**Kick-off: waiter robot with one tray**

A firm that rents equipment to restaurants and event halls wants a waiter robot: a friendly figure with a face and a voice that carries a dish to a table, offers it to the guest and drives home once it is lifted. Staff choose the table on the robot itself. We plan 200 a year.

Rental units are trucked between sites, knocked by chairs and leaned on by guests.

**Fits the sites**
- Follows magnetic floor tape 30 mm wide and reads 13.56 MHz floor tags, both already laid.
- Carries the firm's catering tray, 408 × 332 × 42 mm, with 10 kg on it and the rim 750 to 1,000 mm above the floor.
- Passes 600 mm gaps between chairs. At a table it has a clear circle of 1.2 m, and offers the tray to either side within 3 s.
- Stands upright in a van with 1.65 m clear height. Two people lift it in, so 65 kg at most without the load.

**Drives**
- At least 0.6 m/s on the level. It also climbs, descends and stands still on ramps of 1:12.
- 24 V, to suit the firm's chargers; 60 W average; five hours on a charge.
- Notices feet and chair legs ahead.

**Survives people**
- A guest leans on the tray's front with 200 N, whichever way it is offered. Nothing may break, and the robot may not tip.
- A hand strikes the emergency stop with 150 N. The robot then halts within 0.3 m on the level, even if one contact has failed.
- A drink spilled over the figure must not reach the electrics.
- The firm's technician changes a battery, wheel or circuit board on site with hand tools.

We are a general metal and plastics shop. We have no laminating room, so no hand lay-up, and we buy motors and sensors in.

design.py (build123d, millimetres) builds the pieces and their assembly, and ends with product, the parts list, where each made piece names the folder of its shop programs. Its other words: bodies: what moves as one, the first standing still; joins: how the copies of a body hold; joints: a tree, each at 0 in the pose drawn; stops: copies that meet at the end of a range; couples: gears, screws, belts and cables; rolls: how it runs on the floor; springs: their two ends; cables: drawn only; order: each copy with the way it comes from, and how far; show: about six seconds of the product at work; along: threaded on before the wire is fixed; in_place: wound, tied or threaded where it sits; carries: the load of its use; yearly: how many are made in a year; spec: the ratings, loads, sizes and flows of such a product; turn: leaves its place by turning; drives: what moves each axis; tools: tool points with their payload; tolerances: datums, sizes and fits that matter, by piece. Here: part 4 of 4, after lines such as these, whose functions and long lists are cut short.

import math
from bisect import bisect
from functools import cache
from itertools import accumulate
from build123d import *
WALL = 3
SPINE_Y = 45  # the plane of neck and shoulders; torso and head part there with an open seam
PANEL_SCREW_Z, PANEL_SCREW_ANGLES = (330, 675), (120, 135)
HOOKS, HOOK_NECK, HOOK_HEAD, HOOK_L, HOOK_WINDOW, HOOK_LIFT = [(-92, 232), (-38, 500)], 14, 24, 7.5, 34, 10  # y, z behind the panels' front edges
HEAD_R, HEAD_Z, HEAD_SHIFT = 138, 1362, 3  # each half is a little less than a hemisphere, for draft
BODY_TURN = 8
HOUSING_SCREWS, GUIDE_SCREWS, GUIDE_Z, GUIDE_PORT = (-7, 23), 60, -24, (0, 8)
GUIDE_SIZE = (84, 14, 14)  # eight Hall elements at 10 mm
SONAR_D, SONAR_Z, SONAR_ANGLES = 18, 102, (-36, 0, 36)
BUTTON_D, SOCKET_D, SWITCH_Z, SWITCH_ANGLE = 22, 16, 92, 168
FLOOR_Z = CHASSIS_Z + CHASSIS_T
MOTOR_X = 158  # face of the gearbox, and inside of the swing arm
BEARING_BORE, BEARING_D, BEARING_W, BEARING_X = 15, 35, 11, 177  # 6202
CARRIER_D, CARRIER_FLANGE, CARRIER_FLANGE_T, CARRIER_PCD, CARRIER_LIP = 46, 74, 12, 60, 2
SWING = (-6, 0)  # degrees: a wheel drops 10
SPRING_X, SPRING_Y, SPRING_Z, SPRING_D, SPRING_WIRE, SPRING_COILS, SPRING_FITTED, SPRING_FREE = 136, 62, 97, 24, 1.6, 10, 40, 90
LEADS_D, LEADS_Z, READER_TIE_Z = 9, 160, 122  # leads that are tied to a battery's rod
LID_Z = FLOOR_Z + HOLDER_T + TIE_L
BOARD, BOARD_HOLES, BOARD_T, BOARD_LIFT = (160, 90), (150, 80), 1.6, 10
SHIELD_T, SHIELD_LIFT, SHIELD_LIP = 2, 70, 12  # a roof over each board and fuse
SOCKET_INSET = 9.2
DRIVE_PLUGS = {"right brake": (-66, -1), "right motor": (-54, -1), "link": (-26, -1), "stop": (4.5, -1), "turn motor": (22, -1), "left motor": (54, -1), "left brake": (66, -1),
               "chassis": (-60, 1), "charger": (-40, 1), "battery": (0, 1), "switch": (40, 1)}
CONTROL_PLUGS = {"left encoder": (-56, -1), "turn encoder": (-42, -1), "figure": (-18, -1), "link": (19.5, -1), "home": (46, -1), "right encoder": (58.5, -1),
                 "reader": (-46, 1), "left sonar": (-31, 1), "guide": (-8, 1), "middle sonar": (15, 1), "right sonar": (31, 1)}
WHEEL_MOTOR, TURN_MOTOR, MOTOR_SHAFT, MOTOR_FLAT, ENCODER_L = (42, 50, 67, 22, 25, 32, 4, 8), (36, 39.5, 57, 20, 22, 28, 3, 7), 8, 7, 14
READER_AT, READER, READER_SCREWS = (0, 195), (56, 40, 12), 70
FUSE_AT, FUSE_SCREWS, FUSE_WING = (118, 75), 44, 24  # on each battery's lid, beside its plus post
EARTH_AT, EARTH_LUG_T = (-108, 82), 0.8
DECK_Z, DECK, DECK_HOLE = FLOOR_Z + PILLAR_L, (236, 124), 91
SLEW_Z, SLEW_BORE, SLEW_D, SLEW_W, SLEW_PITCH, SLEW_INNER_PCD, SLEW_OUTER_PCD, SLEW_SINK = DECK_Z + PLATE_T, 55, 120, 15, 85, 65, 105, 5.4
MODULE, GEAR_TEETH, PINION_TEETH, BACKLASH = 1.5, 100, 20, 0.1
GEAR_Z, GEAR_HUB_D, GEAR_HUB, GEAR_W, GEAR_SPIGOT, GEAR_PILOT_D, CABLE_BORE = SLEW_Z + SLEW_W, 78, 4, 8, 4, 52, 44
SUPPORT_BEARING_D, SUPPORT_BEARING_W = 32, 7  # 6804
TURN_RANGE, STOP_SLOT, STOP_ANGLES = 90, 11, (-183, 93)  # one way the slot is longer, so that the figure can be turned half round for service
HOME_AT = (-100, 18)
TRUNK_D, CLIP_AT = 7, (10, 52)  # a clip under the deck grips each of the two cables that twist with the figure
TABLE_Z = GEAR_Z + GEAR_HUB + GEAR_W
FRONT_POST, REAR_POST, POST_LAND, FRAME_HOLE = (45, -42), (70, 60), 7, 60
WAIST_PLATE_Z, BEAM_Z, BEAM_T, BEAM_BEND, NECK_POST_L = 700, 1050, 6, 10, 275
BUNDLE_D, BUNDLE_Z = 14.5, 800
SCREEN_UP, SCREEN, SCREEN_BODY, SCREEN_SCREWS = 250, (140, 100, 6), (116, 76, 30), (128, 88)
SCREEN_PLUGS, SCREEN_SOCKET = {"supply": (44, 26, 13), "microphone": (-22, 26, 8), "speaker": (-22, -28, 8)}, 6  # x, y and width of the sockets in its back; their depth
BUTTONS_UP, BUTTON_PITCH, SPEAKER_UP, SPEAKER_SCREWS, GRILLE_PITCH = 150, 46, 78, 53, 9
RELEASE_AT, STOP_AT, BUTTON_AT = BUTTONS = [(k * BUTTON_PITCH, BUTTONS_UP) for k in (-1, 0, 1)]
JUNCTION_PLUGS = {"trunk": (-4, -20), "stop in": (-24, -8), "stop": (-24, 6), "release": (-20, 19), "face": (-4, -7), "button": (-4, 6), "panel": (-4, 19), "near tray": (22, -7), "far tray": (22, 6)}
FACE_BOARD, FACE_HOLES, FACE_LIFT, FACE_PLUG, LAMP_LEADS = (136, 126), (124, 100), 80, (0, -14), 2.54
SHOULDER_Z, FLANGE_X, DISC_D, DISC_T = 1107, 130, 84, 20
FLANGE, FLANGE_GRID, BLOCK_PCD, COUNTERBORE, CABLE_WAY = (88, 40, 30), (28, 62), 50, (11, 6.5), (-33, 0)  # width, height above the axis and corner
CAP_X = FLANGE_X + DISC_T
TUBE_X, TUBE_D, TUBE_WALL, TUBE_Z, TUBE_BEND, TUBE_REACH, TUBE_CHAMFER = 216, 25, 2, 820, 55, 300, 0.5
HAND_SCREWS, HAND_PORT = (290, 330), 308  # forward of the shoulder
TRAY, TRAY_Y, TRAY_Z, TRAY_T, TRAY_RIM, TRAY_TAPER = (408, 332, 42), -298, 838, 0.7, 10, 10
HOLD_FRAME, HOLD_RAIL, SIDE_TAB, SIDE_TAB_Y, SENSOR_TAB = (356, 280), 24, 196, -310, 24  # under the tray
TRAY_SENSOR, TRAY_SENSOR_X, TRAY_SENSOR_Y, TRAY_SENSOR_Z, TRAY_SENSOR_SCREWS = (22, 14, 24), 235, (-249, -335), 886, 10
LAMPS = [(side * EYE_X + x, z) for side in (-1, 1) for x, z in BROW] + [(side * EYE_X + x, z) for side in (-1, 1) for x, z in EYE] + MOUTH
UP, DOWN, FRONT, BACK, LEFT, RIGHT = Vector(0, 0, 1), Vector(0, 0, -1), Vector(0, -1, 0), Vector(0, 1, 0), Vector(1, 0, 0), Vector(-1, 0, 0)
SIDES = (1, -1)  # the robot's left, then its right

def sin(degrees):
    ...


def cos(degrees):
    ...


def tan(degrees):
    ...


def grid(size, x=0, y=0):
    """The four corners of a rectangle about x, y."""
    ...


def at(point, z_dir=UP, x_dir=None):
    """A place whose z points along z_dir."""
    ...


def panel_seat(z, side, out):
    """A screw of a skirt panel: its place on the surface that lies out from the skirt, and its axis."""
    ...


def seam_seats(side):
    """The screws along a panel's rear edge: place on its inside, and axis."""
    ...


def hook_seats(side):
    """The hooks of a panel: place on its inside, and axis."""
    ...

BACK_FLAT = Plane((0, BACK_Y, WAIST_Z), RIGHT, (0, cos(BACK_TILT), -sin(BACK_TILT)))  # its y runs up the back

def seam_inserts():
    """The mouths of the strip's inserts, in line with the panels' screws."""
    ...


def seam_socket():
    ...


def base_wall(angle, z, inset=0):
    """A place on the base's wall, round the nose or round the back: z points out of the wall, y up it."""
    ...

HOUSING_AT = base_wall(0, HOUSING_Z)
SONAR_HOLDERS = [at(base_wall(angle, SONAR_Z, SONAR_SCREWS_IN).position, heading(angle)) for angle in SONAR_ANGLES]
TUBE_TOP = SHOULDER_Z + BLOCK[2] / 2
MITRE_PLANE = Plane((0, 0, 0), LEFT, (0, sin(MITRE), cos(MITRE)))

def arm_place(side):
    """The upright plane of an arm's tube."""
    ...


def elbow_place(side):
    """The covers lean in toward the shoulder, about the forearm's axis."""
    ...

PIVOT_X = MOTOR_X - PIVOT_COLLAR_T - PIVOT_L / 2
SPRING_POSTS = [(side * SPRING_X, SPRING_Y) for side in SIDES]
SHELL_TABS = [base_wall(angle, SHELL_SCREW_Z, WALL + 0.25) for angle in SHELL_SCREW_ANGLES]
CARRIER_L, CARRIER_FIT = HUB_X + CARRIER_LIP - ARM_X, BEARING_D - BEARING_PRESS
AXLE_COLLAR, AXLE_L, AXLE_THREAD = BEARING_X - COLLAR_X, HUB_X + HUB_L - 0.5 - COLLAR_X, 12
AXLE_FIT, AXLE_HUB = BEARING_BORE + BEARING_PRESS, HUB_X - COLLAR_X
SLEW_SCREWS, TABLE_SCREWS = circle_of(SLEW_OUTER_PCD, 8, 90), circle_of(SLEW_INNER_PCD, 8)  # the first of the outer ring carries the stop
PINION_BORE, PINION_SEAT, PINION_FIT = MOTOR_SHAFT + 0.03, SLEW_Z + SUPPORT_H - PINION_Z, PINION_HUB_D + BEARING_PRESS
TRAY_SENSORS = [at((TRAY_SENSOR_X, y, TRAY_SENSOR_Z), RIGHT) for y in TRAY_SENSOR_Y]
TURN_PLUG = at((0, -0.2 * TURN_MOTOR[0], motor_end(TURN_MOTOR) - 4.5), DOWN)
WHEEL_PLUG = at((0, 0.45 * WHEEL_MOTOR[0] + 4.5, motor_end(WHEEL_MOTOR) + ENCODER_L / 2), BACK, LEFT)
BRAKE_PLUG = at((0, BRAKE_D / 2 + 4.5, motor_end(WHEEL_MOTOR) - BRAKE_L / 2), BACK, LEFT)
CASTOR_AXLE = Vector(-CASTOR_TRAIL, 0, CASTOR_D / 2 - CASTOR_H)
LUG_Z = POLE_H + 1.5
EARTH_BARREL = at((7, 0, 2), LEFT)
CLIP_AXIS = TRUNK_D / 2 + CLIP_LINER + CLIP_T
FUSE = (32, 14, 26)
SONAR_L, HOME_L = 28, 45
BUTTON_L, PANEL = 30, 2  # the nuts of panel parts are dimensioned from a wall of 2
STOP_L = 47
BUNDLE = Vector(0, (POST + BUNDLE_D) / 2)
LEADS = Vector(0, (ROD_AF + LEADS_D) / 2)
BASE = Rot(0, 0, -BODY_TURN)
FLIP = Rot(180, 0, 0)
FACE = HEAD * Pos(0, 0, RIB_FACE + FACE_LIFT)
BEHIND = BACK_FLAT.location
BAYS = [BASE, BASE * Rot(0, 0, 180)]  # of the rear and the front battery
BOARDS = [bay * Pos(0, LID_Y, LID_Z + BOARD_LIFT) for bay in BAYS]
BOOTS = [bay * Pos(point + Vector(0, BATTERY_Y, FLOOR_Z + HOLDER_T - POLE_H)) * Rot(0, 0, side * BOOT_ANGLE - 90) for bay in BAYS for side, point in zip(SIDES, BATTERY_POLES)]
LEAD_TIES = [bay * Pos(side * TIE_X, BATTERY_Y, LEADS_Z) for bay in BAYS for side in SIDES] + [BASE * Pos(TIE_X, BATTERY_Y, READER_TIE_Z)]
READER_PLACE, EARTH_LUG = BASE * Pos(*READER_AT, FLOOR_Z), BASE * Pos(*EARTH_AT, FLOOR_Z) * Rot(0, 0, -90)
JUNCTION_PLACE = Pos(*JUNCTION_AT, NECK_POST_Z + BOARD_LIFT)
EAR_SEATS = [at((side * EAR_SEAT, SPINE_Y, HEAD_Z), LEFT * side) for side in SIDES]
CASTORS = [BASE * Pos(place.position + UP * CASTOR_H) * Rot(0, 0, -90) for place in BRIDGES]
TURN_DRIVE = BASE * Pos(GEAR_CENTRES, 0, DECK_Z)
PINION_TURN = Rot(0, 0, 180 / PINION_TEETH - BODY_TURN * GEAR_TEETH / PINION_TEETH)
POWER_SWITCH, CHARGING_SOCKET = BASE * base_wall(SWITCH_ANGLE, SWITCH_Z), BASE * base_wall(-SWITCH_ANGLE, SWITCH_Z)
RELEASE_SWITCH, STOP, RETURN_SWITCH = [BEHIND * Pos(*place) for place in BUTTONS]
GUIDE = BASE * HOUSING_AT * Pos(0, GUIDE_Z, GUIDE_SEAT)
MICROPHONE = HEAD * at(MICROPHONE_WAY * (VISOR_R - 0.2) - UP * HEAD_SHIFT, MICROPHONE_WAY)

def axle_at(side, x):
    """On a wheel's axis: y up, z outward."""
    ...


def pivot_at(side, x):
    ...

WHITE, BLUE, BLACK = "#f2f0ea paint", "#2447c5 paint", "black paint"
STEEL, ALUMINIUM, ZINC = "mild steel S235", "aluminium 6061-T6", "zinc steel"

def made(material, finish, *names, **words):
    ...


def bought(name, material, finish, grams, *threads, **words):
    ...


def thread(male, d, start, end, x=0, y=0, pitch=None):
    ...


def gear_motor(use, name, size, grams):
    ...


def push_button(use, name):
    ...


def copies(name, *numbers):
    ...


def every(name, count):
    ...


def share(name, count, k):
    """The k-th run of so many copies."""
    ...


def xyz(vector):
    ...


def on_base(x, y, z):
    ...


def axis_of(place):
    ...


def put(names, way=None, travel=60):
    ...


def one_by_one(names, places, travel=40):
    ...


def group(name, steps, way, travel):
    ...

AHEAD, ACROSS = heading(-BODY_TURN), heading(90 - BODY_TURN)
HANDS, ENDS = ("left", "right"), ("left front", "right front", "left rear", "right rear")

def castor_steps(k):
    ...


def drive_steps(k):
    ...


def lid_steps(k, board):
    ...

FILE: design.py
def shoulder_steps(k):
    n, out = k + 1, LEFT * SIDES[k]
    bench = [put(f"Shoulder disc-{n}"), put(share("Dowel pin", 2, k), out, 40), put(f"Shoulder block-{n}", out, 30), put(share("Block screw", 4, k), -out, 40),
             put(copies("Shoulder standoff", 4 * k + 1, 4 * k + 2), BACK, 20), put(copies("Shoulder standoff", 4 * k + 3, 4 * k + 4), FRONT, 20)]
    return [*group(f"{HANDS[k]} shoulder", bench, out, 30), put(share("Shoulder screw", 4, k), out, 120)]


def panel_steps(k):
    side, name = SIDES[k], f"{HANDS[k]} panel"
    return [{"group": name, "steps": [put(f"{HANDS[k].title()} skirt panel-1"), *one_by_one(share("Panel hook", len(HOOKS), k), [at(point, -normal) for point, normal in hook_seats(side)], 15)]},
            {"put": ["@" + name], "path": [xyz(UP * HOOK_LIFT), xyz(LEFT * side * 260)]},
            *one_by_one(share("Panel screw", 2, k) + share("Seam screw", 3, k), [at(*panel_seat(z, side, 0)) for z in PANEL_SCREW_Z] + [at(*seat) for seat in seam_seats(side)], 20)]


def ear_steps(k):
    out = LEFT * SIDES[k]
    return group(f"{HANDS[k]} ear", [put(f"Ear-{k + 1}"), put(f"Ear insert-{k + 1}", -out, 20), put(f"Ear stud-{k + 1}", -out, 20)], out, 30)


def arm_steps(k):
    n, side = k + 1, SIDES[k]
    forward, upright = axis_of(arm_place(side) * at((0, 0, 0), FRONT)), axis_of(elbow_place(side))
    arm = [put(f"Arm tube-{n}"), put(f"Forearm-{n}", forward * cos(4.5) + DOWN * sin(4.5), 380), put(f"Hand-{n}", forward, 80),
           {"put": [f"Elbow plate-{n}"], "path": [xyz(axis_of(elbow_place(side) * MITRE_PLANE.location) * 2), xyz(UP * 350)]}, put(f"Upper arm-{n}", upright * 0.5 + UP * 0.5, 330)]
    return [*group(f"{HANDS[k]} shoulder cap", [put(f"Shoulder cheek-{2 * k + 1}"), put(f"Shoulder cap-{n}", FRONT)], BACK, 120),
            put(f"Shoulder cover-{2 * k + 1}", BACK, 20), put(copies("Cover screw", 4 * k + 1, 4 * k + 2), BACK, 25),
            *group(f"{HANDS[k]} arm", arm, DOWN, 100), put(f"Locating screw-{n}", FRONT, 50)]


def cable(d, finish, *corners, bend=4):
    """A cable through corners (body, point); each is rounded to so many diameters where there is room."""
    points = [Vector(point) for _, point in corners]
    runs = [b - a for a, b in zip(points, points[1:])]
    through = [(corners[0][0], points[0], runs[0])]
    for k, (before, after) in enumerate(zip(runs, runs[1:]), 1):
        free = min(before.length * (0.9 if k == 1 else 0.49), after.length * (0.9 if k == len(runs) - 1 else 0.49))
        angle = before.get_angle(after)
        cut = min(max(bend * d * tan(angle / 2), d), free)
        coming, going = before.normalized(), after.normalized()
        crown = [((going - coming).normalized() * cut * tan(angle / 4), coming + going)] if angle > 60 else []
        through += [(corners[k][0], points[k] + shift, way) for shift, way in [(-coming * cut, coming), *crown, (going * cut, going)]]
    through.append((corners[-1][0], points[-1], runs[-1]))
    return {"d": d, "finish": f"{finish} rubber", "through": [[body, xyz(point), xyz(way.normalized())] for body, point, way in through]}


def base(*points):
    return [("base", on_base(*point)) for point in points]


def figure(*points):
    return [("figure", Vector(point)) for point in points]


def off(place, *heights, x=0, y=0, body="base"):
    """Points on a line along a place's z."""
    return [(body, (place * Pos(x, y, z)).position) for z in heights]


ARCH_Z, MOTOR_LEAD_Z = LID_Z + 52, 165  # leads arch above the boards and under the deck


def plug(board, name, shift=0, top=ARCH_Z):
    """Up from a socket of the drive board (0) or the controller (1)."""
    x, edge = (DRIVE_PLUGS, CONTROL_PLUGS)[board][name]
    mouth = 11.5 if board == 0 and name not in ("link", "stop", "switch", "left brake", "right brake") else 6.5
    return off(BOARDS[board], BOARD_T + mouth, top - LID_Z - BOARD_LIFT, x=x + shift, y=edge * (BOARD[1] / 2 - SOCKET_INSET))


def inward(board, name, x, y):
    """From an inner socket, down between the batteries."""
    return plug(board, name) + base((x, y, ARCH_Z), (x, y, MOTOR_LEAD_Z))


def outward(board, name, side, x, y, low, shift=0):
    """From an outer socket over the lid's ear, and down the rod on that side of the board; x, y is its place in the tie."""
    tie = LEAD_TIES[2 * board + (side < 0)] * Pos(LEADS + Vector(x, y))
    top = ARCH_Z + 1.5 * side * x
    return plug(board, name, shift, top) + off(tie, top - LEADS_Z, LID_Z - LEADS_Z - 5, y=9) + off(tie, 12, low - LEADS_Z)


def pole(k, sign):
    """From a post of the rear (0) or the front (1) battery, out through its boot."""
    return [("base", (BOOTS[2 * k + (sign < 0)] * Pos(x, 0, LUG_Z)).position) for x in (0, 45)]


def fuse_lead(k, side):
    """From the inlet (-1) or the outlet (1) of a battery's fuse."""
    return [("base", (BAYS[k] * Pos(FUSE_AT[0] + side * FUSE[0] / 4, FUSE_AT[1] - y, LID_Z + 17)).position) for y in (FUSE[1] / 2, 32)]


def wheel_lead(k, mouth, y, rise):
    """Up from a socket of a wheel's motor or brake."""
    return off(axle_at(SIDES[k], MOTOR_X) * mouth, -3, rise, x=SIDES[k] * y, body=f"{HANDS[k]} swing arm")


def turn_lead(y):
    mouth = TURN_DRIVE * Rot(0, 0, -90) * TURN_PLUG
    return off(mouth, -3, 18, x=-y) + off(mouth, 18, x=-y, y=25)


def reader_lead():
    """Along the left of both batteries, from a tie on the front rod to one on the rear."""
    level, (x, y) = (LEADS_Z + READER_TIE_Z) / 2, (READER_AT[0], READER_AT[1] - 14)
    return (outward(1, "reader", -1, -2.4, -0.5, level) + base((119, -97, level), (119, 94, level)) + off(LEAD_TIES[4] * Pos(LEADS), level - READER_TIE_Z, -17, x=1.6, y=2)
            + base((96, 158, READER_TIE_Z - 17), (x, y, 80), (x, y, FLOOR_Z)))


def junction(name, top):
    """Up from a socket of the junction board."""
    x, y = JUNCTION_PLUGS[name]
    return off(JUNCTION_PLACE, BOARD_T + 3, top - JUNCTION_PLACE.position.Z, x=x, y=y, body="figure")


def trunk(board, name, socket, top):
    """Through its clip and up the turntable to the junction board. It twists only between the clip and the tie above the waist, which takes its weight."""
    end, level = SIDES[board], DECK_Z - CLIP_AXIS
    x, y = end * BUNDLE_D / 4, end * 5
    tied = [Vector(FRONT_POST) + BUNDLE + Vector(x, 0, BUNDLE_Z + rise) for rise in (-30, 30)]
    return (plug(board, name)[:1] + base((CLIP_AT[0], end * (CLIP_AT[1] + 31), level), (CLIP_AT[0], y, level), (CLIP_AT[0] / 2, y, GEAR_Z + 40))
            + figure((x, y, WAIST_PLATE_Z + 12), *tied, (x, y, BEAM_Z - 40), (x, y, top)) + junction(socket, top)[::-1])


LOOP_Z = 860


def to_back(name, top, x, y, place, depth):
    """From the junction board down through the shoulder beam, and in a hanging loop to a switch on the back."""
    end = back(*place, -depth - 30, -depth)
    return junction(name, top) + figure((x, y, top), (x, y, LOOP_Z), (end[0][1].X, end[0][1].Y, LOOP_Z)) + end


def screen(name, stub):
    """Into a socket of the touch panel."""
    x, y, _ = SCREEN_PLUGS[name]
    return back(x, SCREEN_UP + y, -SCREEN_BODY[2] - stub, SCREEN_SOCKET - SCREEN_BODY[2])


def sonar_lead(name, angle, side, x, y):
    return outward(1, name, side, x, y, SONAR_Z + x) + base((-side * 100, -165, SONAR_Z + x)) + off(BASE * base_wall(angle, SONAR_Z), -SONAR_L - 25, -SONAR_L)


def in_arm(*points):
    return figure(*[(arm_place(1) * Pos(point)).position for point in points])


def back(x, y, *depths):
    return off(BEHIND, *depths, x=x, y=y, body="figure")


def tray_lead(k, name):
    """Through the left shoulder disc, over the block, down the arm's tube past its screws, and out of the palm to a sensor."""
    x = 1.6 * SIDES[k]  # the two lie side by side
    way, over = SPINE_Y + CABLE_WAY[0] - x, TUBE_TOP + 16 + x
    bend = [(6.4 + x, TUBE_BEND * (cos(angle) - 1), TUBE_Z + TUBE_BEND * (1 - sin(angle))) for angle in (0, 30, 60, 90)]
    return (junction(name, SHOULDER_Z) + figure((FLANGE_X - 12, way, SHOULDER_Z), (CAP_X + 16 + x, way, SHOULDER_Z), (CAP_X + 16 + x, way, over))
            + in_arm((x, 3, over), (x, 3, TUBE_TOP - 25), *bend, (6.4 + x, -HAND_SCREWS[0], TUBE_Z - 2), (x, -HAND_PORT, TUBE_Z - 2), (x, -HAND_PORT, TRAY_Z + 14))
            + figure(*[(TRAY_SENSORS[k] * Pos(0, -TRAY_SENSOR[1] / 2 - drop, TRAY_SENSOR[2] / 2)).position for drop in (15, 0)]))


WHEEL_MOTOR_NAME = "planetary gear motor 42 mm, 24 V, 110 rpm, 2.7 N m, encoder, keyed shaft, with spring-applied brake"
TURN_MOTOR_NAME = "planetary gear motor 36 mm, 24 V, 60 rpm, 3 N m, encoder"
CLIP_NAME = "P-clip 7 mm, band 12 wide, rubber-lined steel, M5"
CASTOR_NAME, WHEEL_NAME = "swivel castor, top plate 60 x 60, 50 x 20 rubber, 40 kg", "drive wheel 150 x 25, polyurethane on aluminium, bore 15 with keyway"
SLEW_NAME, STOP_NAME = "bolted crossed roller bearing 55 x 120 x 15, static 29.5 kN", "emergency stop button 22 mm, 40 mm head, twist release, 2 NC"
SOCKET_NAME, SCREEN_NAME = "GX aviation connector, 16 mm panel socket, 2 pins, 125 V, 7 A", "touch panel 4.3 inch, 24 V 5 W, serial, with voice module"
# Screws in metal go in with thread lock. Those that clamp ABS have a nylon patch instead, since thread lock cracks it.
SCREWS = {"ISO7380 M3x6": ("Board screw", "Face board screw", "Junction screw", "Touch panel screw"), "ISO7380 M3x8": ("Tray sensor screw",), "ISO7380 M3x10": ("Speaker screw",),
          "ISO7380 M4x8": ("Earth screw",), "ISO7380 M4x12": ("Cover screw", "Fuse screw", "Strap screw"), "ISO7380 M5x10": ("Base shell screw", "Back screw", "Nose housing screw", "Seam screw", "Shield screw"),
          "ISO7380 M5x12": ("Skirt screw", "Panel screw", "Head back screw", "Hand screw"), "ISO7380 M5x16": ("Tie screw", "Hanger screw", "Lug screw"), "ISO7380 M5x20": ("Head rod screw",),
          "ISO4762 M5x10": ("Post screw",), "ISO7380 M5x40": ("Wrist screw",), "ISO7380 M5x8": ("Bridge screw",), "ISO7380 M6x14": ("Castor screw",), "ISO7380 M6x16": ("Suspension screw",),
          "ISO7380 M8x20": ("Pillar screw",), "ISO7380 M8x50": ("Pivot screw",), "ISO4762 M3x10": ("Turn motor screw",), "ISO4762 M4x12": ("Wheel motor screw",), "ISO4017 M5x12": ("Wheel screw, thread lock",),
          "ISO4762 M5x16": ("Carrier screw", "Slewing bearing screw", "Locating screw"), "ISO4762 M5x25": ("Stop screw",), "ISO4762 M5x30": ("Table screw",), "ISO4762 M6x40": ("Clamp screw",),
          "ISO4762 M6x20": ("Shoulder screw",), "ISO4762 M6x25": ("Block screw",), "ISO4026 M5x12": ("Ear stud",), "TAPPING 2.9x9.5": ("Sensor holder screw",), "ISO10511 M4": ("Fuse nut", "Reader nut"),
          "ISO4026 M6x6": ("Pinion set screw, thread lock",), "TAPPING 2.9x22": ("Guide sensor screw",), "ISO7380 M4x16": ("Reader screw",), "ISO7380 M5x6": ("Clip screw",),
          "ISO10511 M3": ("Speaker nut",), "ISO7040 M6": ("Castor nut",), "ISO7040 M8": ("Pivot nut",), "ISO4035 M10x1": ("Setting nut",), "ISO4035 M8x1": ("Home sensor nut",),
          "ISO2338 6x35": ("Dowel pin",), "INSERT M5x8": ("Skirt insert", "Torso insert", "Head insert", "Lug insert", "Nose insert", "Seam insert", "Ear insert"), "INSERT M3x6": ("Face insert",), "STANDOFF M3x10": ("Board standoff",),
          "BEARING 6202": ("Bearing outer ring", "Bearing inner ring"), "BEARING 6804": ("Pinion bearing outer ring", "Pinion bearing inner ring"), "ISO7380 M4x20": ("Support screw",)}
FIGURE = {"Slewing bearing inner ring": 1, "Turn gear": 1, "Table": 1, "Table screw": 8, "Post": 4, "Waist plate": 1, "Shoulder beam": 1, "Neck post": 1, "Cable tie": 1, "Ring hanger": 4, "Hanger screw": 8,
          "Junction standoff": 4, "Junction board": 1, "Junction screw": 4, "Panel hook": 4, "Seam strip": 1, "Seam insert": 6, "Seam screw": 6, "Front upstand": 1, "Rear upstand": 1,
          "Hem ring": 1, "Skirt front": 1, "Lip": 1, "Skirt rib": 2, "Skirt insert": 4, "Skirt screw": 4, "Hip": 1, "Left skirt panel": 1, "Right skirt panel": 1, "Panel screw": 4,
          "Torso front": 1, "Collar": 1, "Torso rib": 2, "Torso insert": 4, "Post screw": 6, "Neck": 1, "Torso back": 1, "Back screw": 2, "Touch panel": 1, "Touch panel glass": 1,
          "Touch panel screw": 4, "Button plate": 1, "Emergency stop": 1, "Emergency stop nut": 1, "Emergency stop contacts": 1, "Return switch": 1,
          "Return switch nut": 1, "Release switch": 1, "Release switch nut": 1, "Speaker": 1, "Speaker screw": 4, "Speaker nut": 4, "Scarf": 1, "Head front": 1, "Visor": 1, "Microphone": 1,
          "Head lug": 4, "Lug insert": 4, "Lug screw": 4, "Head rib": 1, "Head insert": 2, "Face mask": 1,
          "Face insert": 4, "Face standoff": 8, "Face board": 1, "Face LED": len(LAMPS), "Face board screw": 4, "Head rod": 1, "Head rod screw": 1, "Head back": 1, "Head back screw": 1, "Ear": 2,
          "Ear insert": 4, "Ear stud": 2, "Dowel pin": 4, "Block screw": 8, "Locating screw": 2,
          "Shoulder disc": 2, "Shoulder block": 2, "Shoulder screw": 8, "Clamp screw": 4, "Shoulder standoff": 8, "Shoulder cap": 2, "Shoulder cheek": 4, "Shoulder cover": 4, "Cover screw": 8,
          "Arm tube": 2, "Upper arm": 2, "Elbow plate": 2, "Forearm": 2, "Hand": 2, "Tray carrier": 1, "Wrist screw": 2, "Hand screw": 2, "Cable grommet": 2, "Tray sensor": 2, "Tray sensor screw": 4, "Tray": 1, "Plate": 1}
SWING_ARM = {"Wheel gearbox": 1, "Wheel motor": 1, "Wheel brake": 1, "Wheel motor screw": 4, "Bearing carrier": 1, "Carrier screw": 4, "Bearing outer ring": 2, "Circlip": 1,
             "Pivot sleeve": 1, "Pivot washer": 1, "Pivot screw": 1, "Pivot nut": 1}
PUSHED = [("power switch button", "base", POWER_SWITCH, 3), ("return switch button", "figure", RETURN_SWITCH, 3), ("release switch button", "figure", RELEASE_SWITCH, 3),
          ("emergency stop head", "figure", STOP, 5)]
WHEEL = {"Wheel motor shaft": 1, "Bearing inner ring": 2, "Axle": 1, "Motor key": 1, "Key": 1, "Wheel": 1, "Tyre": 1, "Wheel washer": 1, "Wheel screw, thread lock": 1}


def members(counts, k=0):
    return [copy for name, count in counts.items() for copy in share(name, count, k)]


def hinge(name, on, moves, point, axis, **words):
    return {"name": name, "type": "hinge", "on": on, "moves": moves, "at": xyz(point), "axis": xyz(axis), **words}


def joined(how, firsts, seconds):
    """Each of the first to the second in its place, or all to the one."""
    return [[first, seconds[k * len(seconds) // len(firsts)], how] for k, first in enumerate(firsts)]


product = {
    "name": "Restaurant waiter robot",
    "yearly": 200,
    "pieces": {
        **made("ABS", WHITE, "Skirt front", "Hip", "Torso front", "Torso back", "Neck", "Head front", "Head back", "Shoulder cheek", "Upper arm", "Elbow plate"),
        **made("ABS", BLUE, "Base shell", "Hem ring", "Lip", "Left skirt panel", "Right skirt panel", "Collar", "Ear", "Shoulder cap", "Shoulder cover", "Forearm"),
        **made("ABS", "#2e2fc0 paint", "Nose housing"),
        **made("ABS", "black plastic", "Skirt rib", "Torso rib", "Head rib", "Head lug", "Seam strip", "Panel hook", "Sensor holder"),
        **made("acrylic", "#1c0c0c clear", "Visor"),
        **made("foam", "black foam", "Face mask", "Battery pad"),
        **made(STEEL, BLACK, "Chassis", "Table", "Post", "Waist plate", "Neck post"),
        **made("structural steel S355", BLACK, "Shoulder beam"),
        **made(STEEL, ZINC, "Castor bridge", "Left swing arm", "Right swing arm", "Battery holder", "Deck", "Arm tube"),
        **made("free-cutting steel 11SMnPb30", ZINC, "Spring post", "Spring cap", "Pivot sleeve"),
        **made("steel C45", "blackened steel", "Axle", "Turn gear", "Pinion"),
        **made(ALUMINIUM, "aluminium", "Bearing carrier", "Pinion support", "Pivot block", "Pillar", "Shoulder block", "Battery tie", "Ring hanger", "Head rod"),
        **made(ALUMINIUM, BLUE, "Shoulder disc"),
        **made("aluminium 5052-H32", "aluminium", "Battery lid", "Button plate"),
        **made("aluminium A356", WHITE, "Hand"),
        **made("stainless steel 304", "stainless steel", "Tray carrier"),
        **made("spring steel", "steel", "Spring"),
        **made("FR4", "green", "Drive board", "Controller board", "Junction board"),
        **made("FR4", "black", "Face board"),
        **made("ABS", WHITE, "Front upstand", "Rear upstand"),
        **made("ABS", "black plastic", "Drip shield", "Reader strap"),
        **{name: {"bought": size} for size, names in SCREWS.items() for name in names},
        **gear_motor("Wheel", WHEEL_MOTOR_NAME, WHEEL_MOTOR, (350, 352, 11.8)),
        "Wheel brake": bought(WHEEL_MOTOR_NAME, ZINC, "black steel", 140),
        **gear_motor("Turn", TURN_MOTOR_NAME, TURN_MOTOR, (181.7, 227, 11)),
        **push_button("Power switch", "panel push button 22 mm, latching, flush, 5 A"),
        **push_button("Return switch", "panel push button 22 mm, momentary, flush, 5 A, lit 24 V"),
        **push_button("Release switch", "panel push button 22 mm, momentary, flush, 5 A"),
        "Castor plate": bought(CASTOR_NAME, ZINC, ZINC, 86),
        "Castor fork": bought(CASTOR_NAME, ZINC, ZINC, 93),
        "Castor wheel": bought(CASTOR_NAME, "rubber", "grey", 33),
        "Wheel": bought(WHEEL_NAME, "aluminium", "aluminium", 250),
        "Tyre": bought(WHEEL_NAME, "polyurethane", "dark grey plastic", 140),
        "Circlip": bought("bore circlip DIN 472 35 x 1.5, groove 37 x 1.6", "spring steel", "blackened spring steel", 3.3, flexible=True),
        "Key": bought("parallel key DIN6885 A 5 x 5 x 12, steel C45", "steel C45", "bright steel", 2.1),
        "Motor key": bought("parallel key DIN6885 A 3 x 3 x 14, steel C45", "steel C45", "bright steel", 0.94),
        "Wheel washer": bought("large or penny washer M5, 20 x 1.2, zinc steel", "mild steel", ZINC, 2.75),
        "Pivot washer": bought("large or penny washer ISO7093 M8, 24 x 2, zinc steel", "mild steel", ZINC, 6.23),
        "Pivot bush": bought("flanged plain bush 16 x 18 x 12, flange 24, plastic", "filled pa6 with solid lubricant", "dark grey plastic", 1.22),
        "Battery": bought("sealed lead-acid battery 12 V 20 Ah", "lead and ABS", "black plastic", 5900),
        "Main fuse": bought("blade fuse holder with fuse 15 A, 32 V", "PA6", "black plastic", 22),
        "Terminal boot": bought("battery terminal boot 20, soft rubber", "rubber", "black rubber", 2.8),
        "Earth lug": bought("bare crimp ring terminal M4, 1.5-2.5 mm2", "copper, tinned", "tin", 0.74),
        "Tag reader": bought("RFID tag reader 13.56 MHz, 5 V, serial", "ABS", "dark grey plastic", 35),
        "Guide sensor": bought("magnetic guide sensor, 8 points, 24 V 40 mA", "ABS", "black plastic", 40),
        "Obstacle sensor": bought("ultrasonic range sensor M18 x 1, 5 V, 0.05 to 3 m", "ABS", "black plastic", 12, thread(True, SONAR_D, 0, 1 - SONAR_L, pitch=1)),
        "Obstacle sensor nut": bought("thin sensor nut M18 x 1, 24 across flats, nylon", "pa6", "black plastic", 1.1, thread(False, SONAR_D, 0, -4, pitch=1)),
        "Home sensor": bought("inductive proximity sensor M8 x 45, NPN, 24 V", "nickel brass", "nickel", 14, thread(True, 8, 0, -HOME_L, pitch=1)),
        "Slewing bearing outer ring": bought(SLEW_NAME, "bearing steel", "ground steel", 631),
        "Slewing bearing inner ring": bought(SLEW_NAME, "bearing steel", "ground steel", 369, *[thread(False, 5, SLEW_W, 0, x, y) for x, y in TABLE_SCREWS]),
        "Stop sleeve": bought("hardened spacer sleeve 5.3 x 9 x 10, steel", "steel C45", "blackened steel", 3.3),
        "Charging socket": bought(SOCKET_NAME, "zinc alloy, nickel plated", "nickel", 11.7, thread(True, SOCKET_D, 0, 11.5, pitch=1)),
        "Charging socket nut": bought(SOCKET_NAME, "brass, nickel plated", "nickel", 1.4, thread(False, SOCKET_D, PANEL, PANEL + 2, pitch=1)),
        "Emergency stop": bought(STOP_NAME, "pa6", "black plastic", 14, thread(True, BUTTON_D, -13, -0.5, pitch=1.5)),
        "Emergency stop head": bought(STOP_NAME, "pa6", "red plastic", 14),
        "Emergency stop nut": bought(STOP_NAME, "pa6", "grey plastic", 4, thread(False, BUTTON_D, -PANEL - 6, -PANEL, pitch=1.5)),
        "Emergency stop contacts": bought(STOP_NAME, "pa6", "grey plastic", 28),
        "Touch panel": bought(SCREEN_NAME, "ABS", "dark grey plastic", 240, *[thread(False, 3, 0, 4.5, x, y) for x, y in grid(SCREEN_SCREWS)]),
        "Touch panel glass": bought(SCREEN_NAME, "glass", "black glass", 18),
        "Speaker": bought("voice loudspeaker, square frame 66, 8 ohm, 5 W", ZINC, "black steel", 138),
        "Microphone": bought("electret microphone 6 mm with lead", "aluminium", "black", 0.25),
        "Face LED": {"bought": "LED 3", "finish": "#ff2020 plastic"},
        "Face standoff": bought("male-female hexagon standoff M3 x 40 + 6, 5.5 across flats, brass", "brass", "black", 8.9, thread(True, 3, -0.75, -6), thread(False, 3, 40, 34)),
        "Junction standoff": bought("male-female hexagon standoff M3 x 10 + 6, 5.5 across flats, brass", "brass", "brass", 2.2, thread(True, 3, -0.75, -6), thread(False, 3, 10, 4)),
        "Shoulder standoff": bought("male-female hexagon standoff M4 x 20 + 8, 7 across flats, brass", "brass", "brass", 7.2, thread(True, 4, -1.05, -8), thread(False, 4, 20, 12)),
        "Lid standoff": bought("male-female hexagon standoff M5 x 70 + 10, 8 across flats, brass", "brass", "brass", 33, thread(True, 5, -1.2, -10), thread(False, 5, SHIELD_LIFT, SHIELD_LIFT - 10)),
        "Tray sensor": bought("reflective infrared sensor 22 x 14 x 24, NPN, 24 V, with socket", "ABS", "white plastic", 14, *[thread(False, 3, 0, 6, side * TRAY_SENSOR_SCREWS / 2) for side in SIDES]),
        "Cable tie": bought("cable tie 3.6 x 140, nylon, 180 N", "pa66", "natural white nylon", 0.71, flexible=True),
        "Lead tie": bought("cable tie 2.5 x 100, nylon, 80 N", "pa66", "natural white nylon", 0.28, flexible=True),
        "Cable clip": bought(CLIP_NAME, ZINC, ZINC, 4.7),
        "Cable clip liner": bought(CLIP_NAME, "rubber", "black rubber", 0.8),
        "Cable grommet": bought("slit push-in cable sleeve 10 x 7, EPDM", "rubber", "black rubber", 0.5),
        "Tray": bought("deep-drawn catering tray 408 x 332 x 42", "stainless steel 304", "stainless steel", 1050),
        "Plate": bought("dinner plate 200", "porcelain", "white plastic", 290, prop=True),
        "Scarf": bought("neck scarf, polyester satin", "fabric", "#7d2a96 fabric", 25),
    },
    "bodies": {
        "base": ["Chassis-1"],
        **{f"{HANDS[k]} swing arm": [f"{HANDS[k].title()} swing arm-1"] + members(SWING_ARM, k) for k in (0, 1)},
        **{f"{HANDS[k]} wheel": members(WHEEL, k) for k in (0, 1)},
        **{f"{ENDS[k]} castor {part}": [f"Castor {part}-{k + 1}"] for k in range(4) for part in ("fork", "wheel")},
        "pinion": ["Pinion-1", "Pinion set screw, thread lock-1", "Pinion bearing inner ring-1", "Turn motor shaft-1"],
        "figure": members(FIGURE),
        **{name: [f"{name.capitalize()}-1"] for name, *_ in PUSHED},
    },
    "joins": [
        *joined("press", every("Bearing outer ring", 4), every("Bearing carrier", 2)), *joined("press", every("Dowel pin", 4), every("Shoulder disc", 2)),
        *joined("press", every("Bearing inner ring", 4), every("Axle", 2)), ["Pinion bearing inner ring-1", "Pinion-1", "press"],
        *joined("press", every("Pivot bush", 4), every("Pivot block", 2)),
        *joined("press", every("Board standoff", 8), every("Battery lid", 2)),
        # adhesive film
        *joined("glue", every("Battery pad", 4), every("Battery lid", 2)), ["Face mask-1", "Head rib-1", "glue"], ["Touch panel glass-1", "Touch panel-1", "glue"],
        # MIG fillets
        *[[post, plate, "weld"] for post in every("Post", 4) for plate in ("Table-1", "Waist plate-1", "Shoulder beam-1")],
        ["Neck post-1", "Shoulder beam-1", "weld"],
        # methacrylate adhesive
        *joined("glue", every("Skirt rib", 2) + ["Lip-1", "Front upstand-1"], ["Skirt front-1"]), ["Rear upstand-1", "Hip-1", "glue"],
        *joined("glue", every("Torso rib", 2) + ["Collar-1", "Neck-1"], ["Torso front-1"]),
        *joined("glue", ["Visor-1"] + every("Head lug", 4), ["Head front-1"]),
        ["Microphone-1", "Visor-1", "glue"], *joined("glue", every("Panel hook", 4), ["Left skirt panel-1", "Right skirt panel-1"]),
        *joined("glue", copies("Shoulder cheek", 1, 3), every("Shoulder cap", 2)),
        *joined("glue", every("Hand", 2) + every("Elbow plate", 2), every("Forearm", 2) * 2),
        *joined("glue", every("Upper arm", 2), every("Elbow plate", 2)),
        *joined("press", every("Lug insert", 4), every("Head lug", 4)),
        *joined("press", every("Nose insert", 2), ["Nose housing-1"]),
        *joined("press", every("Skirt insert", 4), every("Skirt rib", 2) * 2),
        *joined("press", every("Torso insert", 4), every("Torso rib", 2)),
        *joined("press", every("Head insert", 2) + every("Face insert", 4) + copies("Ear insert", 3, 4), ["Head rib-1"]),
        *joined("press", every("Ear insert", 2), every("Ear", 2)),
        *joined("press", every("Seam insert", 6), ["Seam strip-1"]),
        # the rest
        ["Cable tie-1", "Post-1", "tie"], *joined("tie", every("Lead tie", 5), copies("Battery tie", 1, 2, 4, 3, 1)),
        *joined("press", every("Terminal boot", 4), every("Battery", 2)),
        *joined("solder", every("Face LED", len(LAMPS)), ["Face board-1"]),
        *joined("clamp", every("Arm tube", 2), every("Shoulder block", 2)),
        ["Cable grommet-1", "Tray carrier-1", "press"], ["Cable grommet-2", "Shoulder beam-1", "press"], ["Tray-1", "Tray carrier-1", "rests"], ["Plate-1", "Tray-1", "rests"],
    ],

    # Seats of the pressed bearings: axle and pinion lie between k5 and m5 of the bore, and the carrier near M7 of the outer ring.
    "tolerances": {name: {"features": [{"at": [-d / 2, 0, z], "size": band, "ra": 0.8}]} for name, d, z, band in (
        ("Axle", AXLE_FIT, AXLE_COLLAR + BEARING_W, "js6"), ("Pinion", PINION_FIT, PINION_SEAT - SUPPORT_BEARING_W / 2, "js6"), ("Bearing carrier", CARRIER_FIT, CARRIER_L - CARRIER_LIP - BEARING_W, "JS7"))},
    "joints": [
        *[hinge(f"{HANDS[k]} suspension", "base", f"{HANDS[k]} swing arm", pivot_at(SIDES[k], PIVOT_X).position, ACROSS, range=list(SWING), holds_by="load") for k in (0, 1)],
        *[hinge(f"{HANDS[k]} wheel", f"{HANDS[k]} swing arm", f"{HANDS[k]} wheel", axle_at(SIDES[k], BEARING_X + BEARING_W).position, ACROSS) for k in (0, 1)],
        *[hinge(f"{ENDS[k]} castor swivel", "base", f"{ENDS[k]} castor fork", CASTORS[k].position, UP) for k in range(4)],
        *[hinge(f"{ENDS[k]} castor wheel", f"{ENDS[k]} castor fork", f"{ENDS[k]} castor wheel", (CASTORS[k] * Pos(CASTOR_AXLE)).position, ACROSS) for k in range(4)],
        # the controller keeps to this range; the stop screw meets the ends of the gear's slot 4 degrees beyond it one way, and 4 beyond the service position the other
        hinge("turn", "base", "figure", UP * (SLEW_Z + SLEW_W / 2), UP, range=[-TURN_RANGE - BODY_TURN, TURN_RANGE - BODY_TURN]),
        hinge("pinion", "base", "pinion", TURN_DRIVE.position, UP),
        *[{"name": name, "type": "slide", "on": on, "moves": name, "at": xyz(place.position), "axis": xyz(-axis_of(place)), "range": [0, travel]} for name, on, place, travel in PUSHED],
    ],
    "stops": [{"joint": f"{HANDS[k]} suspension", "at": end, "between": [f"{HANDS[k].title()} swing arm-1", f"{stop}-{k + 1}"]} for k in (0, 1) for end, stop in zip(SWING, ("Spring post", "Spring cap"))],
    "springs": [{"copy": f"Spring-{k + 1}", "from": [f"{HANDS[k]} swing arm", xyz(on_base(x, y, SPRING_Z))], "to": ["base", xyz(on_base(x, y, SPRING_Z + SPRING_FITTED))]} for k, (x, y) in enumerate(SPRING_POSTS)],
    "couples": [{"follows": "pinion", "drive": "turn", "ratio": -GEAR_TEETH / PINION_TEETH, "between": ["Pinion-1", "Turn gear-1"]}],
    "rolls": {"along": xyz(AHEAD), "wheels": [[f"{HANDS[k]} wheel", f"Tyre-{k + 1}"] for k in (0, 1)] + [[f"{ENDS[k]} castor wheel", f"Castor wheel-{k + 1}"] for k in range(4)]},
    # Speeds are those without load. The controller limits the current to the peak torque, and starts and stops at 0.5 m/s2.
    "drives": [*[{"joint": f"{HANDS[k]} wheel", "by": [f"Wheel motor-{k + 1}", f"Wheel motor shaft-{k + 1}"], "rated": 2.7, "peak": 5.4, "speed": 660, "brake": True} for k in (0, 1)],
               {"joint": "turn", "by": ["Turn motor-1", "Turn motor shaft-1"], "rated": 13.5, "peak": 20, "speed": 72}],
    "tools": [{"on": "Tray-1", "at": [0, TRAY_Y, TRAY_Z + TRAY_T], "payload_kg": 10}],
    "carries": [{"on": ["Tray-1"], "newtons": 98}],
    # Battery rail: two 12 V 20 Ah blocks in series, 24 V, to the drive board, with a 15 A fuse at each plus post; the charger feeds it with 3 A through a fuse and a diode.
    # Motor rail: 24 V, 7 A rated and 13 A at peak, behind the relay and a soft start of 3.6 A. Each of the three motors has a fuse, a bridge of two BTN8982 and a lead from the drive board.
    #   One contact of the emergency stop drops the relay. The other inhibits all bridges, and the controller reads it. Either alone cuts the drives.
    # Brake rail: 24 V, 0.25 A, for the coils of the two wheel brakes, each on its own plug. It is fed with the relay's coil, so the stop, the power switch, a blown fuse or a broken lead closes them.
    #   To push the robot, the release switch on its back is held down: it feeds the coils from the battery, behind a fuse of 1 A, through two cores of the stop's cable.
    # Logic rail: 24 V, 1 A, from the power switch through the link to the controller; from there to guide and home sensor, and by the junction board to tray sensors, touch panel, lit switch and face.
    # 5 V rail: 0.5 A from the controller's converter, for its processor, the three encoders, the three obstacle sensors and the tag reader, each on its own plug.
    # The chassis is bonded to the battery's minus at one point, the earth lug, whose seat is left bare.
    # Speaker and microphone hang on the touch panel's voice module. Every lead of the figure has its own plug on the junction board.
    "cables": [
        *[cable(4, "red", *pole(k, 1), *fuse_lead(k, -1)[::-1]) for k in (0, 1)],
        cable(4, "red", *fuse_lead(1, 1), *base((-126, 20, LID_Z + 5)), *pole(0, -1)[::-1]),
        cable(4, "red", *fuse_lead(0, 1), *base((126, 43, ARCH_Z)), *plug(0, "battery", 2.5)[::-1]),
        cable(4, "black", *pole(1, -1), *base((130, -20, 187), (130, 25, 187), (130, 25, ARCH_Z + 5), (95, 62, ARCH_Z + 5)), *plug(0, "battery", -2.5)[::-1]),
        cable(4, "black", *outward(0, "switch", 1, 0, -2, SWITCH_Z + 8), *base((98, 160, SWITCH_Z + 4)), *off(POWER_SWITCH, -BUTTON_L - 35, -BUTTON_L - 7)),
        cable(4, "red", *outward(0, "charger", -1, 0, -2.3, SWITCH_Z + 8), *base((-98, 160, SWITCH_Z + 4)), *off(CHARGING_SOCKET, -60, -WALL - 12.2)),
        cable(2.4, "green", *outward(0, "chassis", -1, -2.6, 1, 125, -2.5), *base((EARTH_AT[0] - 6, 95, 110)), *off(EARTH_LUG * EARTH_BARREL, 30, y=50), *off(EARTH_LUG * EARTH_BARREL, 30, 1)),
        cable(6, "grey", *plug(0, "link"), *plug(1, "link")[::-1]),
        *[cable(4, "red", *wheel_lead(k, WHEEL_PLUG, 4, 14), *inward(0, f"{HANDS[k]} motor", 46 * SIDES[k], 42)[::-1]) for k in (0, 1)],
        *[cable(3.5, "grey", *wheel_lead(k, WHEEL_PLUG, -4, 14), *inward(1, f"{HANDS[k]} encoder", 52 * SIDES[k], -42)[::-1]) for k in (0, 1)],
        *[cable(3, "black", *wheel_lead(k, BRAKE_PLUG, 0, 8), *base((24 * SIDES[k], 40, 120)), *inward(0, f"{HANDS[k]} brake", 55 * SIDES[k], 50)[::-1]) for k in (0, 1)],
        cable(4, "red", *turn_lead(4), *inward(0, "turn motor", 22, 50)[::-1]),
        cable(3.5, "grey", *turn_lead(-4), *inward(1, "turn encoder", 28, -50)[::-1]),
        cable(3, "grey", *plug(1, "home"), *base((-46, -20, ARCH_Z)), *off(BASE * Pos(*HOME_AT), ARCH_Z - 28, TABLE_Z - 1.5 - HOME_L)),
        *[cable(3.5, "grey", *sonar_lead(f"{name} sonar", angle, *route)) for name, angle, route in zip(("right", "middle", "left"), SONAR_ANGLES, ((1, 1.8, -1), (1, -1.8, -1), (-1, 0, 2.6)))],
        cable(3.5, "grey", *reader_lead()),
        cable(4, "grey", *outward(1, "guide", -1, 1.8, -1.4, 95), *base((92, -165, 95), (0, -255, 86)), *off(BASE * HOUSING_AT, -35, 14, y=GUIDE_PORT[1]),
              *off(GUIDE, -2, x=24, y=27), *off(GUIDE, -5, x=24, y=GUIDE_SIZE[1] / 2)),
        cable(TRUNK_D, "black", *trunk(1, "figure", "trunk", 1112), bend=3.5),
        cable(TRUNK_D, "yellow", *trunk(0, "stop", "stop in", 1100), bend=3.5),
        # every lead to the torso's back has a loop, which lets that stand 200 off while they are plugged
        cable(5, "yellow", *to_back("stop", 1102, -17, 11, STOP_AT, STOP_L)),
        cable(4, "black", *to_back("button", 1120, -22, -6, BUTTON_AT, BUTTON_L + 7)),
        cable(3, "black", *to_back("release", 1111, 11, 21, RELEASE_AT, BUTTON_L + 7)),
        cable(5, "black", *junction("panel", 1128), *figure((30, 77, 1128), (-90, 77, 1128), (-90, -40, 1105), (-44, -40, 1105)), *screen("supply", 25)),
        cable(4, "black", *junction("face", 1125), *figure((0, 20, 1150), (0, 20, HEAD_Z + FACE_PLUG[1])), *off(FACE, -10, x=FACE_PLUG[0], y=FACE_PLUG[1], body="figure")),
        *[cable(3, "black", *tray_lead(k, name)) for k, name in enumerate(("near tray", "far tray"))],
        cable(3, "black", *screen("speaker", 12)[::-1], *back(-22, SPEAKER_UP + 50, -SCREEN_BODY[2] - 12), *back(-12, SPEAKER_UP + 19, -28)),
        cable(2.5, "black", *off(MICROPHONE, -2.7, -30, body="figure"), *figure((80, 25, 1285), (22, 25, 1270), (22, 36, 1148), (100, 10, 1148), (100, 92, 1148), (22, 92, 1148)), *screen("microphone", 14)),
    ],
    # The pinion's set screw goes in loose, and is tightened through the hole in its support once the motor's shaft is in
    # While an axle is pressed in, a tube through the carrier's lip backs the inner rings.
    # The tray sensors' leads are laid into the left tube before its hand goes on; their small plugs pass palm and shoulder disc.
    # With its batteries in, the chassis stands on a level plate while the stops are set: each lower nut is run down until the cap meets the arm, a quarter turn more, and locked by the upper.
    # Service, with the figure facing the nose: the skirt panels and a drip shield open boards and fuses. With the seam strip and its lid off, the rear battery lifts 56, moves 16 outward,
    #   and lifts out through the hem ring; the front one likewise, with the figure switched off and turned half round. The ears unscrew, and the head's halves open the face. The back comes off with two screws.
    #   With the base raised 150, a cranked ring spanner undoes a wheel's screw from below; the wheel slides outward off its axle and drops out. The castors unscrew from below too.
    "order": [
        put("Chassis-1"), *[step for k in range(4) for step in castor_steps(k)], put(every("Bridge screw", 16), UP, 20),
        put(every("Spring post", 2), UP), put(copies("Suspension screw", 5, 6), DOWN, 20), *drive_steps(0), *drive_steps(1), put(every("Suspension screw", 4), DOWN, 20),
        put(every("Spring", 2), UP, 70), put(every("Spring cap", 2), UP, 70), put(share("Setting nut", 2, 0), UP, 25), put(share("Setting nut", 2, 1), UP, 25),
        put(every("Pillar", 4), UP, 120), put(every("Pillar screw", 4), DOWN, 25), put("Earth lug-1", UP, 20), put("Earth screw-1", UP, 20),
        *group("reader", [put("Reader strap-1"), put("Tag reader-1", DOWN, 20), put(every("Reader screw", 2), DOWN, 25), put(every("Reader nut", 2), UP, 20)], UP, 60), put(every("Strap screw", 2), UP, 20),
        put(every("Battery holder", 2), UP, 250), put(every("Battery tie", 4), UP, 250), put(every("Tie screw", 4), DOWN, 20), put(every("Battery", 2), UP, 250), put(every("Terminal boot", 4), UP, 30),
        put(every("Battery pad", 4), UP, 20), *lid_steps(0, "Drive board"), *lid_steps(1, "Controller board"), put(every("Lid standoff", 4), UP, 20), {"put": every("Lead tie", 5), "in_place": "tied"},
        *group("turntable", [
            put("Deck-1"), *[put([f"Cable clip-{n}", f"Cable clip liner-{n}"], DOWN, 20) for n in (1, 2)], put(every("Clip screw", 2), DOWN, 20),
            put(["Turn gearbox-1", "Turn motor-1", "Turn motor shaft-1"], DOWN, 30), put(every("Turn motor screw", 4), UP, 20),
            *group("pinion", [put("Pinion-1"), put(["Pinion bearing inner ring-1", "Pinion bearing outer ring-1"], DOWN, 25),
                              put("Pinion set screw, thread lock-1", axis_of(TURN_DRIVE * PINION_TURN * at((0, 0, 0), LEFT)), 20), put("Pinion support-1", DOWN, 25)], UP, 30),
            put(every("Support screw", 4), UP, 25), put("Home sensor-1", UP), put("Home sensor nut-1", UP, 30),
            put(["Slewing bearing outer ring-1", "Slewing bearing inner ring-1"], UP, 40), put(every("Slewing bearing screw", 7), UP, 25), put("Stop sleeve-1", UP, 20), put("Stop screw-1", UP, 40)], UP, 130),
        put(copies("Pillar screw", 5, 6, 7, 8), UP, 30), put("Turn gear-1", UP, 30),
        *group("base shell", [
            put("Base shell-1"),
            *group("nose", [put("Nose housing-1"), put(every("Nose insert", 2), -axis_of(GUIDE), 25), put("Guide sensor-1", -axis_of(GUIDE), 40), put(every("Guide sensor screw", 2), -axis_of(GUIDE), 40)], axis_of(GUIDE), 30),
            put(every("Nose housing screw", 2), -axis_of(GUIDE), 25), *one_by_one(every("Obstacle sensor", 3), [BASE * base_wall(angle, SONAR_Z) for angle in SONAR_ANGLES]),
            *one_by_one(every("Obstacle sensor nut", 3), [BASE * base_wall(angle, SONAR_Z) * FLIP for angle in SONAR_ANGLES]),
            *one_by_one(every("Sensor holder", 3), [BASE * place * FLIP for place in SONAR_HOLDERS]), put(every("Sensor holder screw", 6), UP, 20),
            put(["Power switch-1", "Power switch button-1"], axis_of(POWER_SWITCH), 45), put("Power switch nut-1", -axis_of(POWER_SWITCH), 45),
            put("Charging socket-1", -axis_of(CHARGING_SOCKET), 25), put("Charging socket nut-1", axis_of(CHARGING_SOCKET), 20)], UP, 300),
        *one_by_one(every("Base shell screw", 4), [BASE * place for place in SHELL_TABS], 20),
        put("Drip shield-1", -AHEAD), put("Drip shield-2", AHEAD), put(every("Shield screw", 4), UP, 20),
        *group("frame", [
            put("Table-1"), put(every("Post", 4), UP), put("Waist plate-1", UP, 400), put("Shoulder beam-1", UP), put("Neck post-1", UP),
            put(every("Ring hanger", 4), DOWN), put(share("Hanger screw", 4, 0), UP, 25), put("Hem ring-1", DOWN), put(share("Hanger screw", 4, 1), DOWN, 25)], UP, 200),
        put(every("Table screw", 8), UP, 40), {"put": ["Cable tie-1"], "in_place": "tied"},
        put(every("Junction standoff", 4), UP, 20), put("Junction board-1", UP, 30), put(every("Junction screw", 4), UP, 20), *shoulder_steps(0), *shoulder_steps(1), put("Cable grommet-2", RIGHT, 20),
        *group("skirt", [put("Skirt front-1"), put(every("Skirt rib", 2), BACK), put(every("Skirt insert", 4), BACK, 20), put("Lip-1", FRONT), put("Front upstand-1", UP, 20)], FRONT, 300), put(every("Skirt screw", 4), BACK, 20),
        *group("hip", [put("Hip-1"), put("Rear upstand-1", UP, 20)], BACK, 200),
        {"group": "seam strip", "steps": [put("Seam strip-1"), *one_by_one(every("Seam insert", 6), seam_inserts(), 15)]},
        {"put": ["@seam strip"], "turn": {"at": xyz(seam_socket()[0]), "axis": xyz(RIGHT), "angle": 2}, "from": xyz(seam_socket()[1]), "travel": 30}, *panel_steps(0), *panel_steps(1),
        *group("chest", [put("Torso front-1"), put(every("Torso rib", 2), BACK), put(every("Torso insert", 4), BACK, 20), put("Collar-1", UP)], FRONT, 220),
        put(every("Post screw", 4), BACK, 40), put("Neck-1", UP, 180),
        *group("face", [
            put("Head rib-1"), put(every("Head insert", 2), BACK, 20), *one_by_one(copies("Ear insert", 3, 4), EAR_SEATS, 20), put(every("Face insert", 4), FRONT, 20), put("Head rod-1", BACK, 20), put("Head rod screw-1", FRONT, 30), put("Face mask-1", FRONT, 20),
            put(share("Face standoff", 4, 0), FRONT, 20), put(share("Face standoff", 4, 1), FRONT, 20),
            *group("face board", [put("Face board-1"), put(every("Face LED", len(LAMPS)), FRONT, 10)], FRONT, 20), put(every("Face board screw", 4), FRONT, 20)], FRONT, 200),
        put(copies("Post screw", 5, 6), BACK, 40),
        *group("head front", [put("Head front-1"), put("Visor-1", BACK, 150), put("Microphone-1", -axis_of(MICROPHONE), 20), put(every("Head lug", 4), BACK, 30), put(every("Lug insert", 4), BACK, 20)], FRONT, 200),
        put(every("Lug screw", 4), BACK, 25), put("Head back-1", BACK, 150), put("Head back screw-1", BACK, 20), *ear_steps(0), *ear_steps(1),
        *arm_steps(0), *arm_steps(1),
        put("Tray carrier-1", UP), put(every("Wrist screw", 2) + every("Hand screw", 2), UP, 50), put("Cable grommet-1", UP, 20), put(every("Tray sensor", 2), RIGHT, 20), put(every("Tray sensor screw", 4), LEFT, 20),
        # the clamps are tightened last, once the carrier has brought both hands to their places
        put(every("Clamp screw", 4), FRONT, 70), put(copies("Shoulder cheek", 2, 4), FRONT, 20), put(copies("Shoulder cover", 2, 4), FRONT, 20), put(copies("Cover screw", 3, 4, 7, 8), FRONT, 25),
        # the back closes the torso once the leads of face, microphone and tray sensors are in
        *group("back", [
            put("Torso back-1"), put(["Touch panel-1", "Touch panel glass-1"], BACK_FLAT.z_dir), put(every("Touch panel screw", 4), -BACK_FLAT.z_dir, 20),
            put("Button plate-1", -BACK_FLAT.z_dir, 20), put(["Emergency stop-1", "Emergency stop head-1"], BACK_FLAT.z_dir), put("Emergency stop nut-1", -BACK_FLAT.z_dir, 20), put("Emergency stop contacts-1", -BACK_FLAT.z_dir, 20),
            put(["Return switch-1", "Return switch button-1"], BACK_FLAT.z_dir), put("Return switch nut-1", -BACK_FLAT.z_dir, 45),
            put(["Release switch-1", "Release switch button-1"], BACK_FLAT.z_dir), put("Release switch nut-1", -BACK_FLAT.z_dir, 45),
            put("Speaker-1", -BACK_FLAT.z_dir, 20), put(every("Speaker screw", 4), BACK_FLAT.z_dir, 20), put(every("Speaker nut", 4), -BACK_FLAT.z_dir, 15)], BACK, 120),
        put(every("Back screw", 2), BACK_FLAT.z_dir, 20),
        {"put": ["Scarf-1"], "in_place": "tied"}, put("Tray-1", UP, 70), put("Plate-1", UP),
    ],
    "show": [{"light": True, "seconds": 0.5}, {"move": {"roll": 700}, "seconds": 2}, {"move": {"turn": 70}, "seconds": 1.3}, {"light": True, "seconds": 0.6},
             {"move": {"turn": -BODY_TURN - 20}, "seconds": 1.4}, {"move": {"roll": 1200, "turn": -BODY_TURN}, "seconds": 1.5}],
    "spec": {"grams": 50000, "size": [None, None, 1500], "volts": 24, "watts": 60, "run_hours": 5,
             # a guest leans on the front of the tray; a hand strikes the stop button
             "loads": [{"on": "Tray carrier-1", "newtons": 200, "way": xyz(DOWN), "at": [0, TRAY_Y - HOLD_FRAME[1] / 2, TRAY_Z]},
                       {"on": "Emergency stop-1", "newtons": 150, "way": xyz(-BACK_FLAT.z_dir), "at": xyz(STOP.position)}]},
}
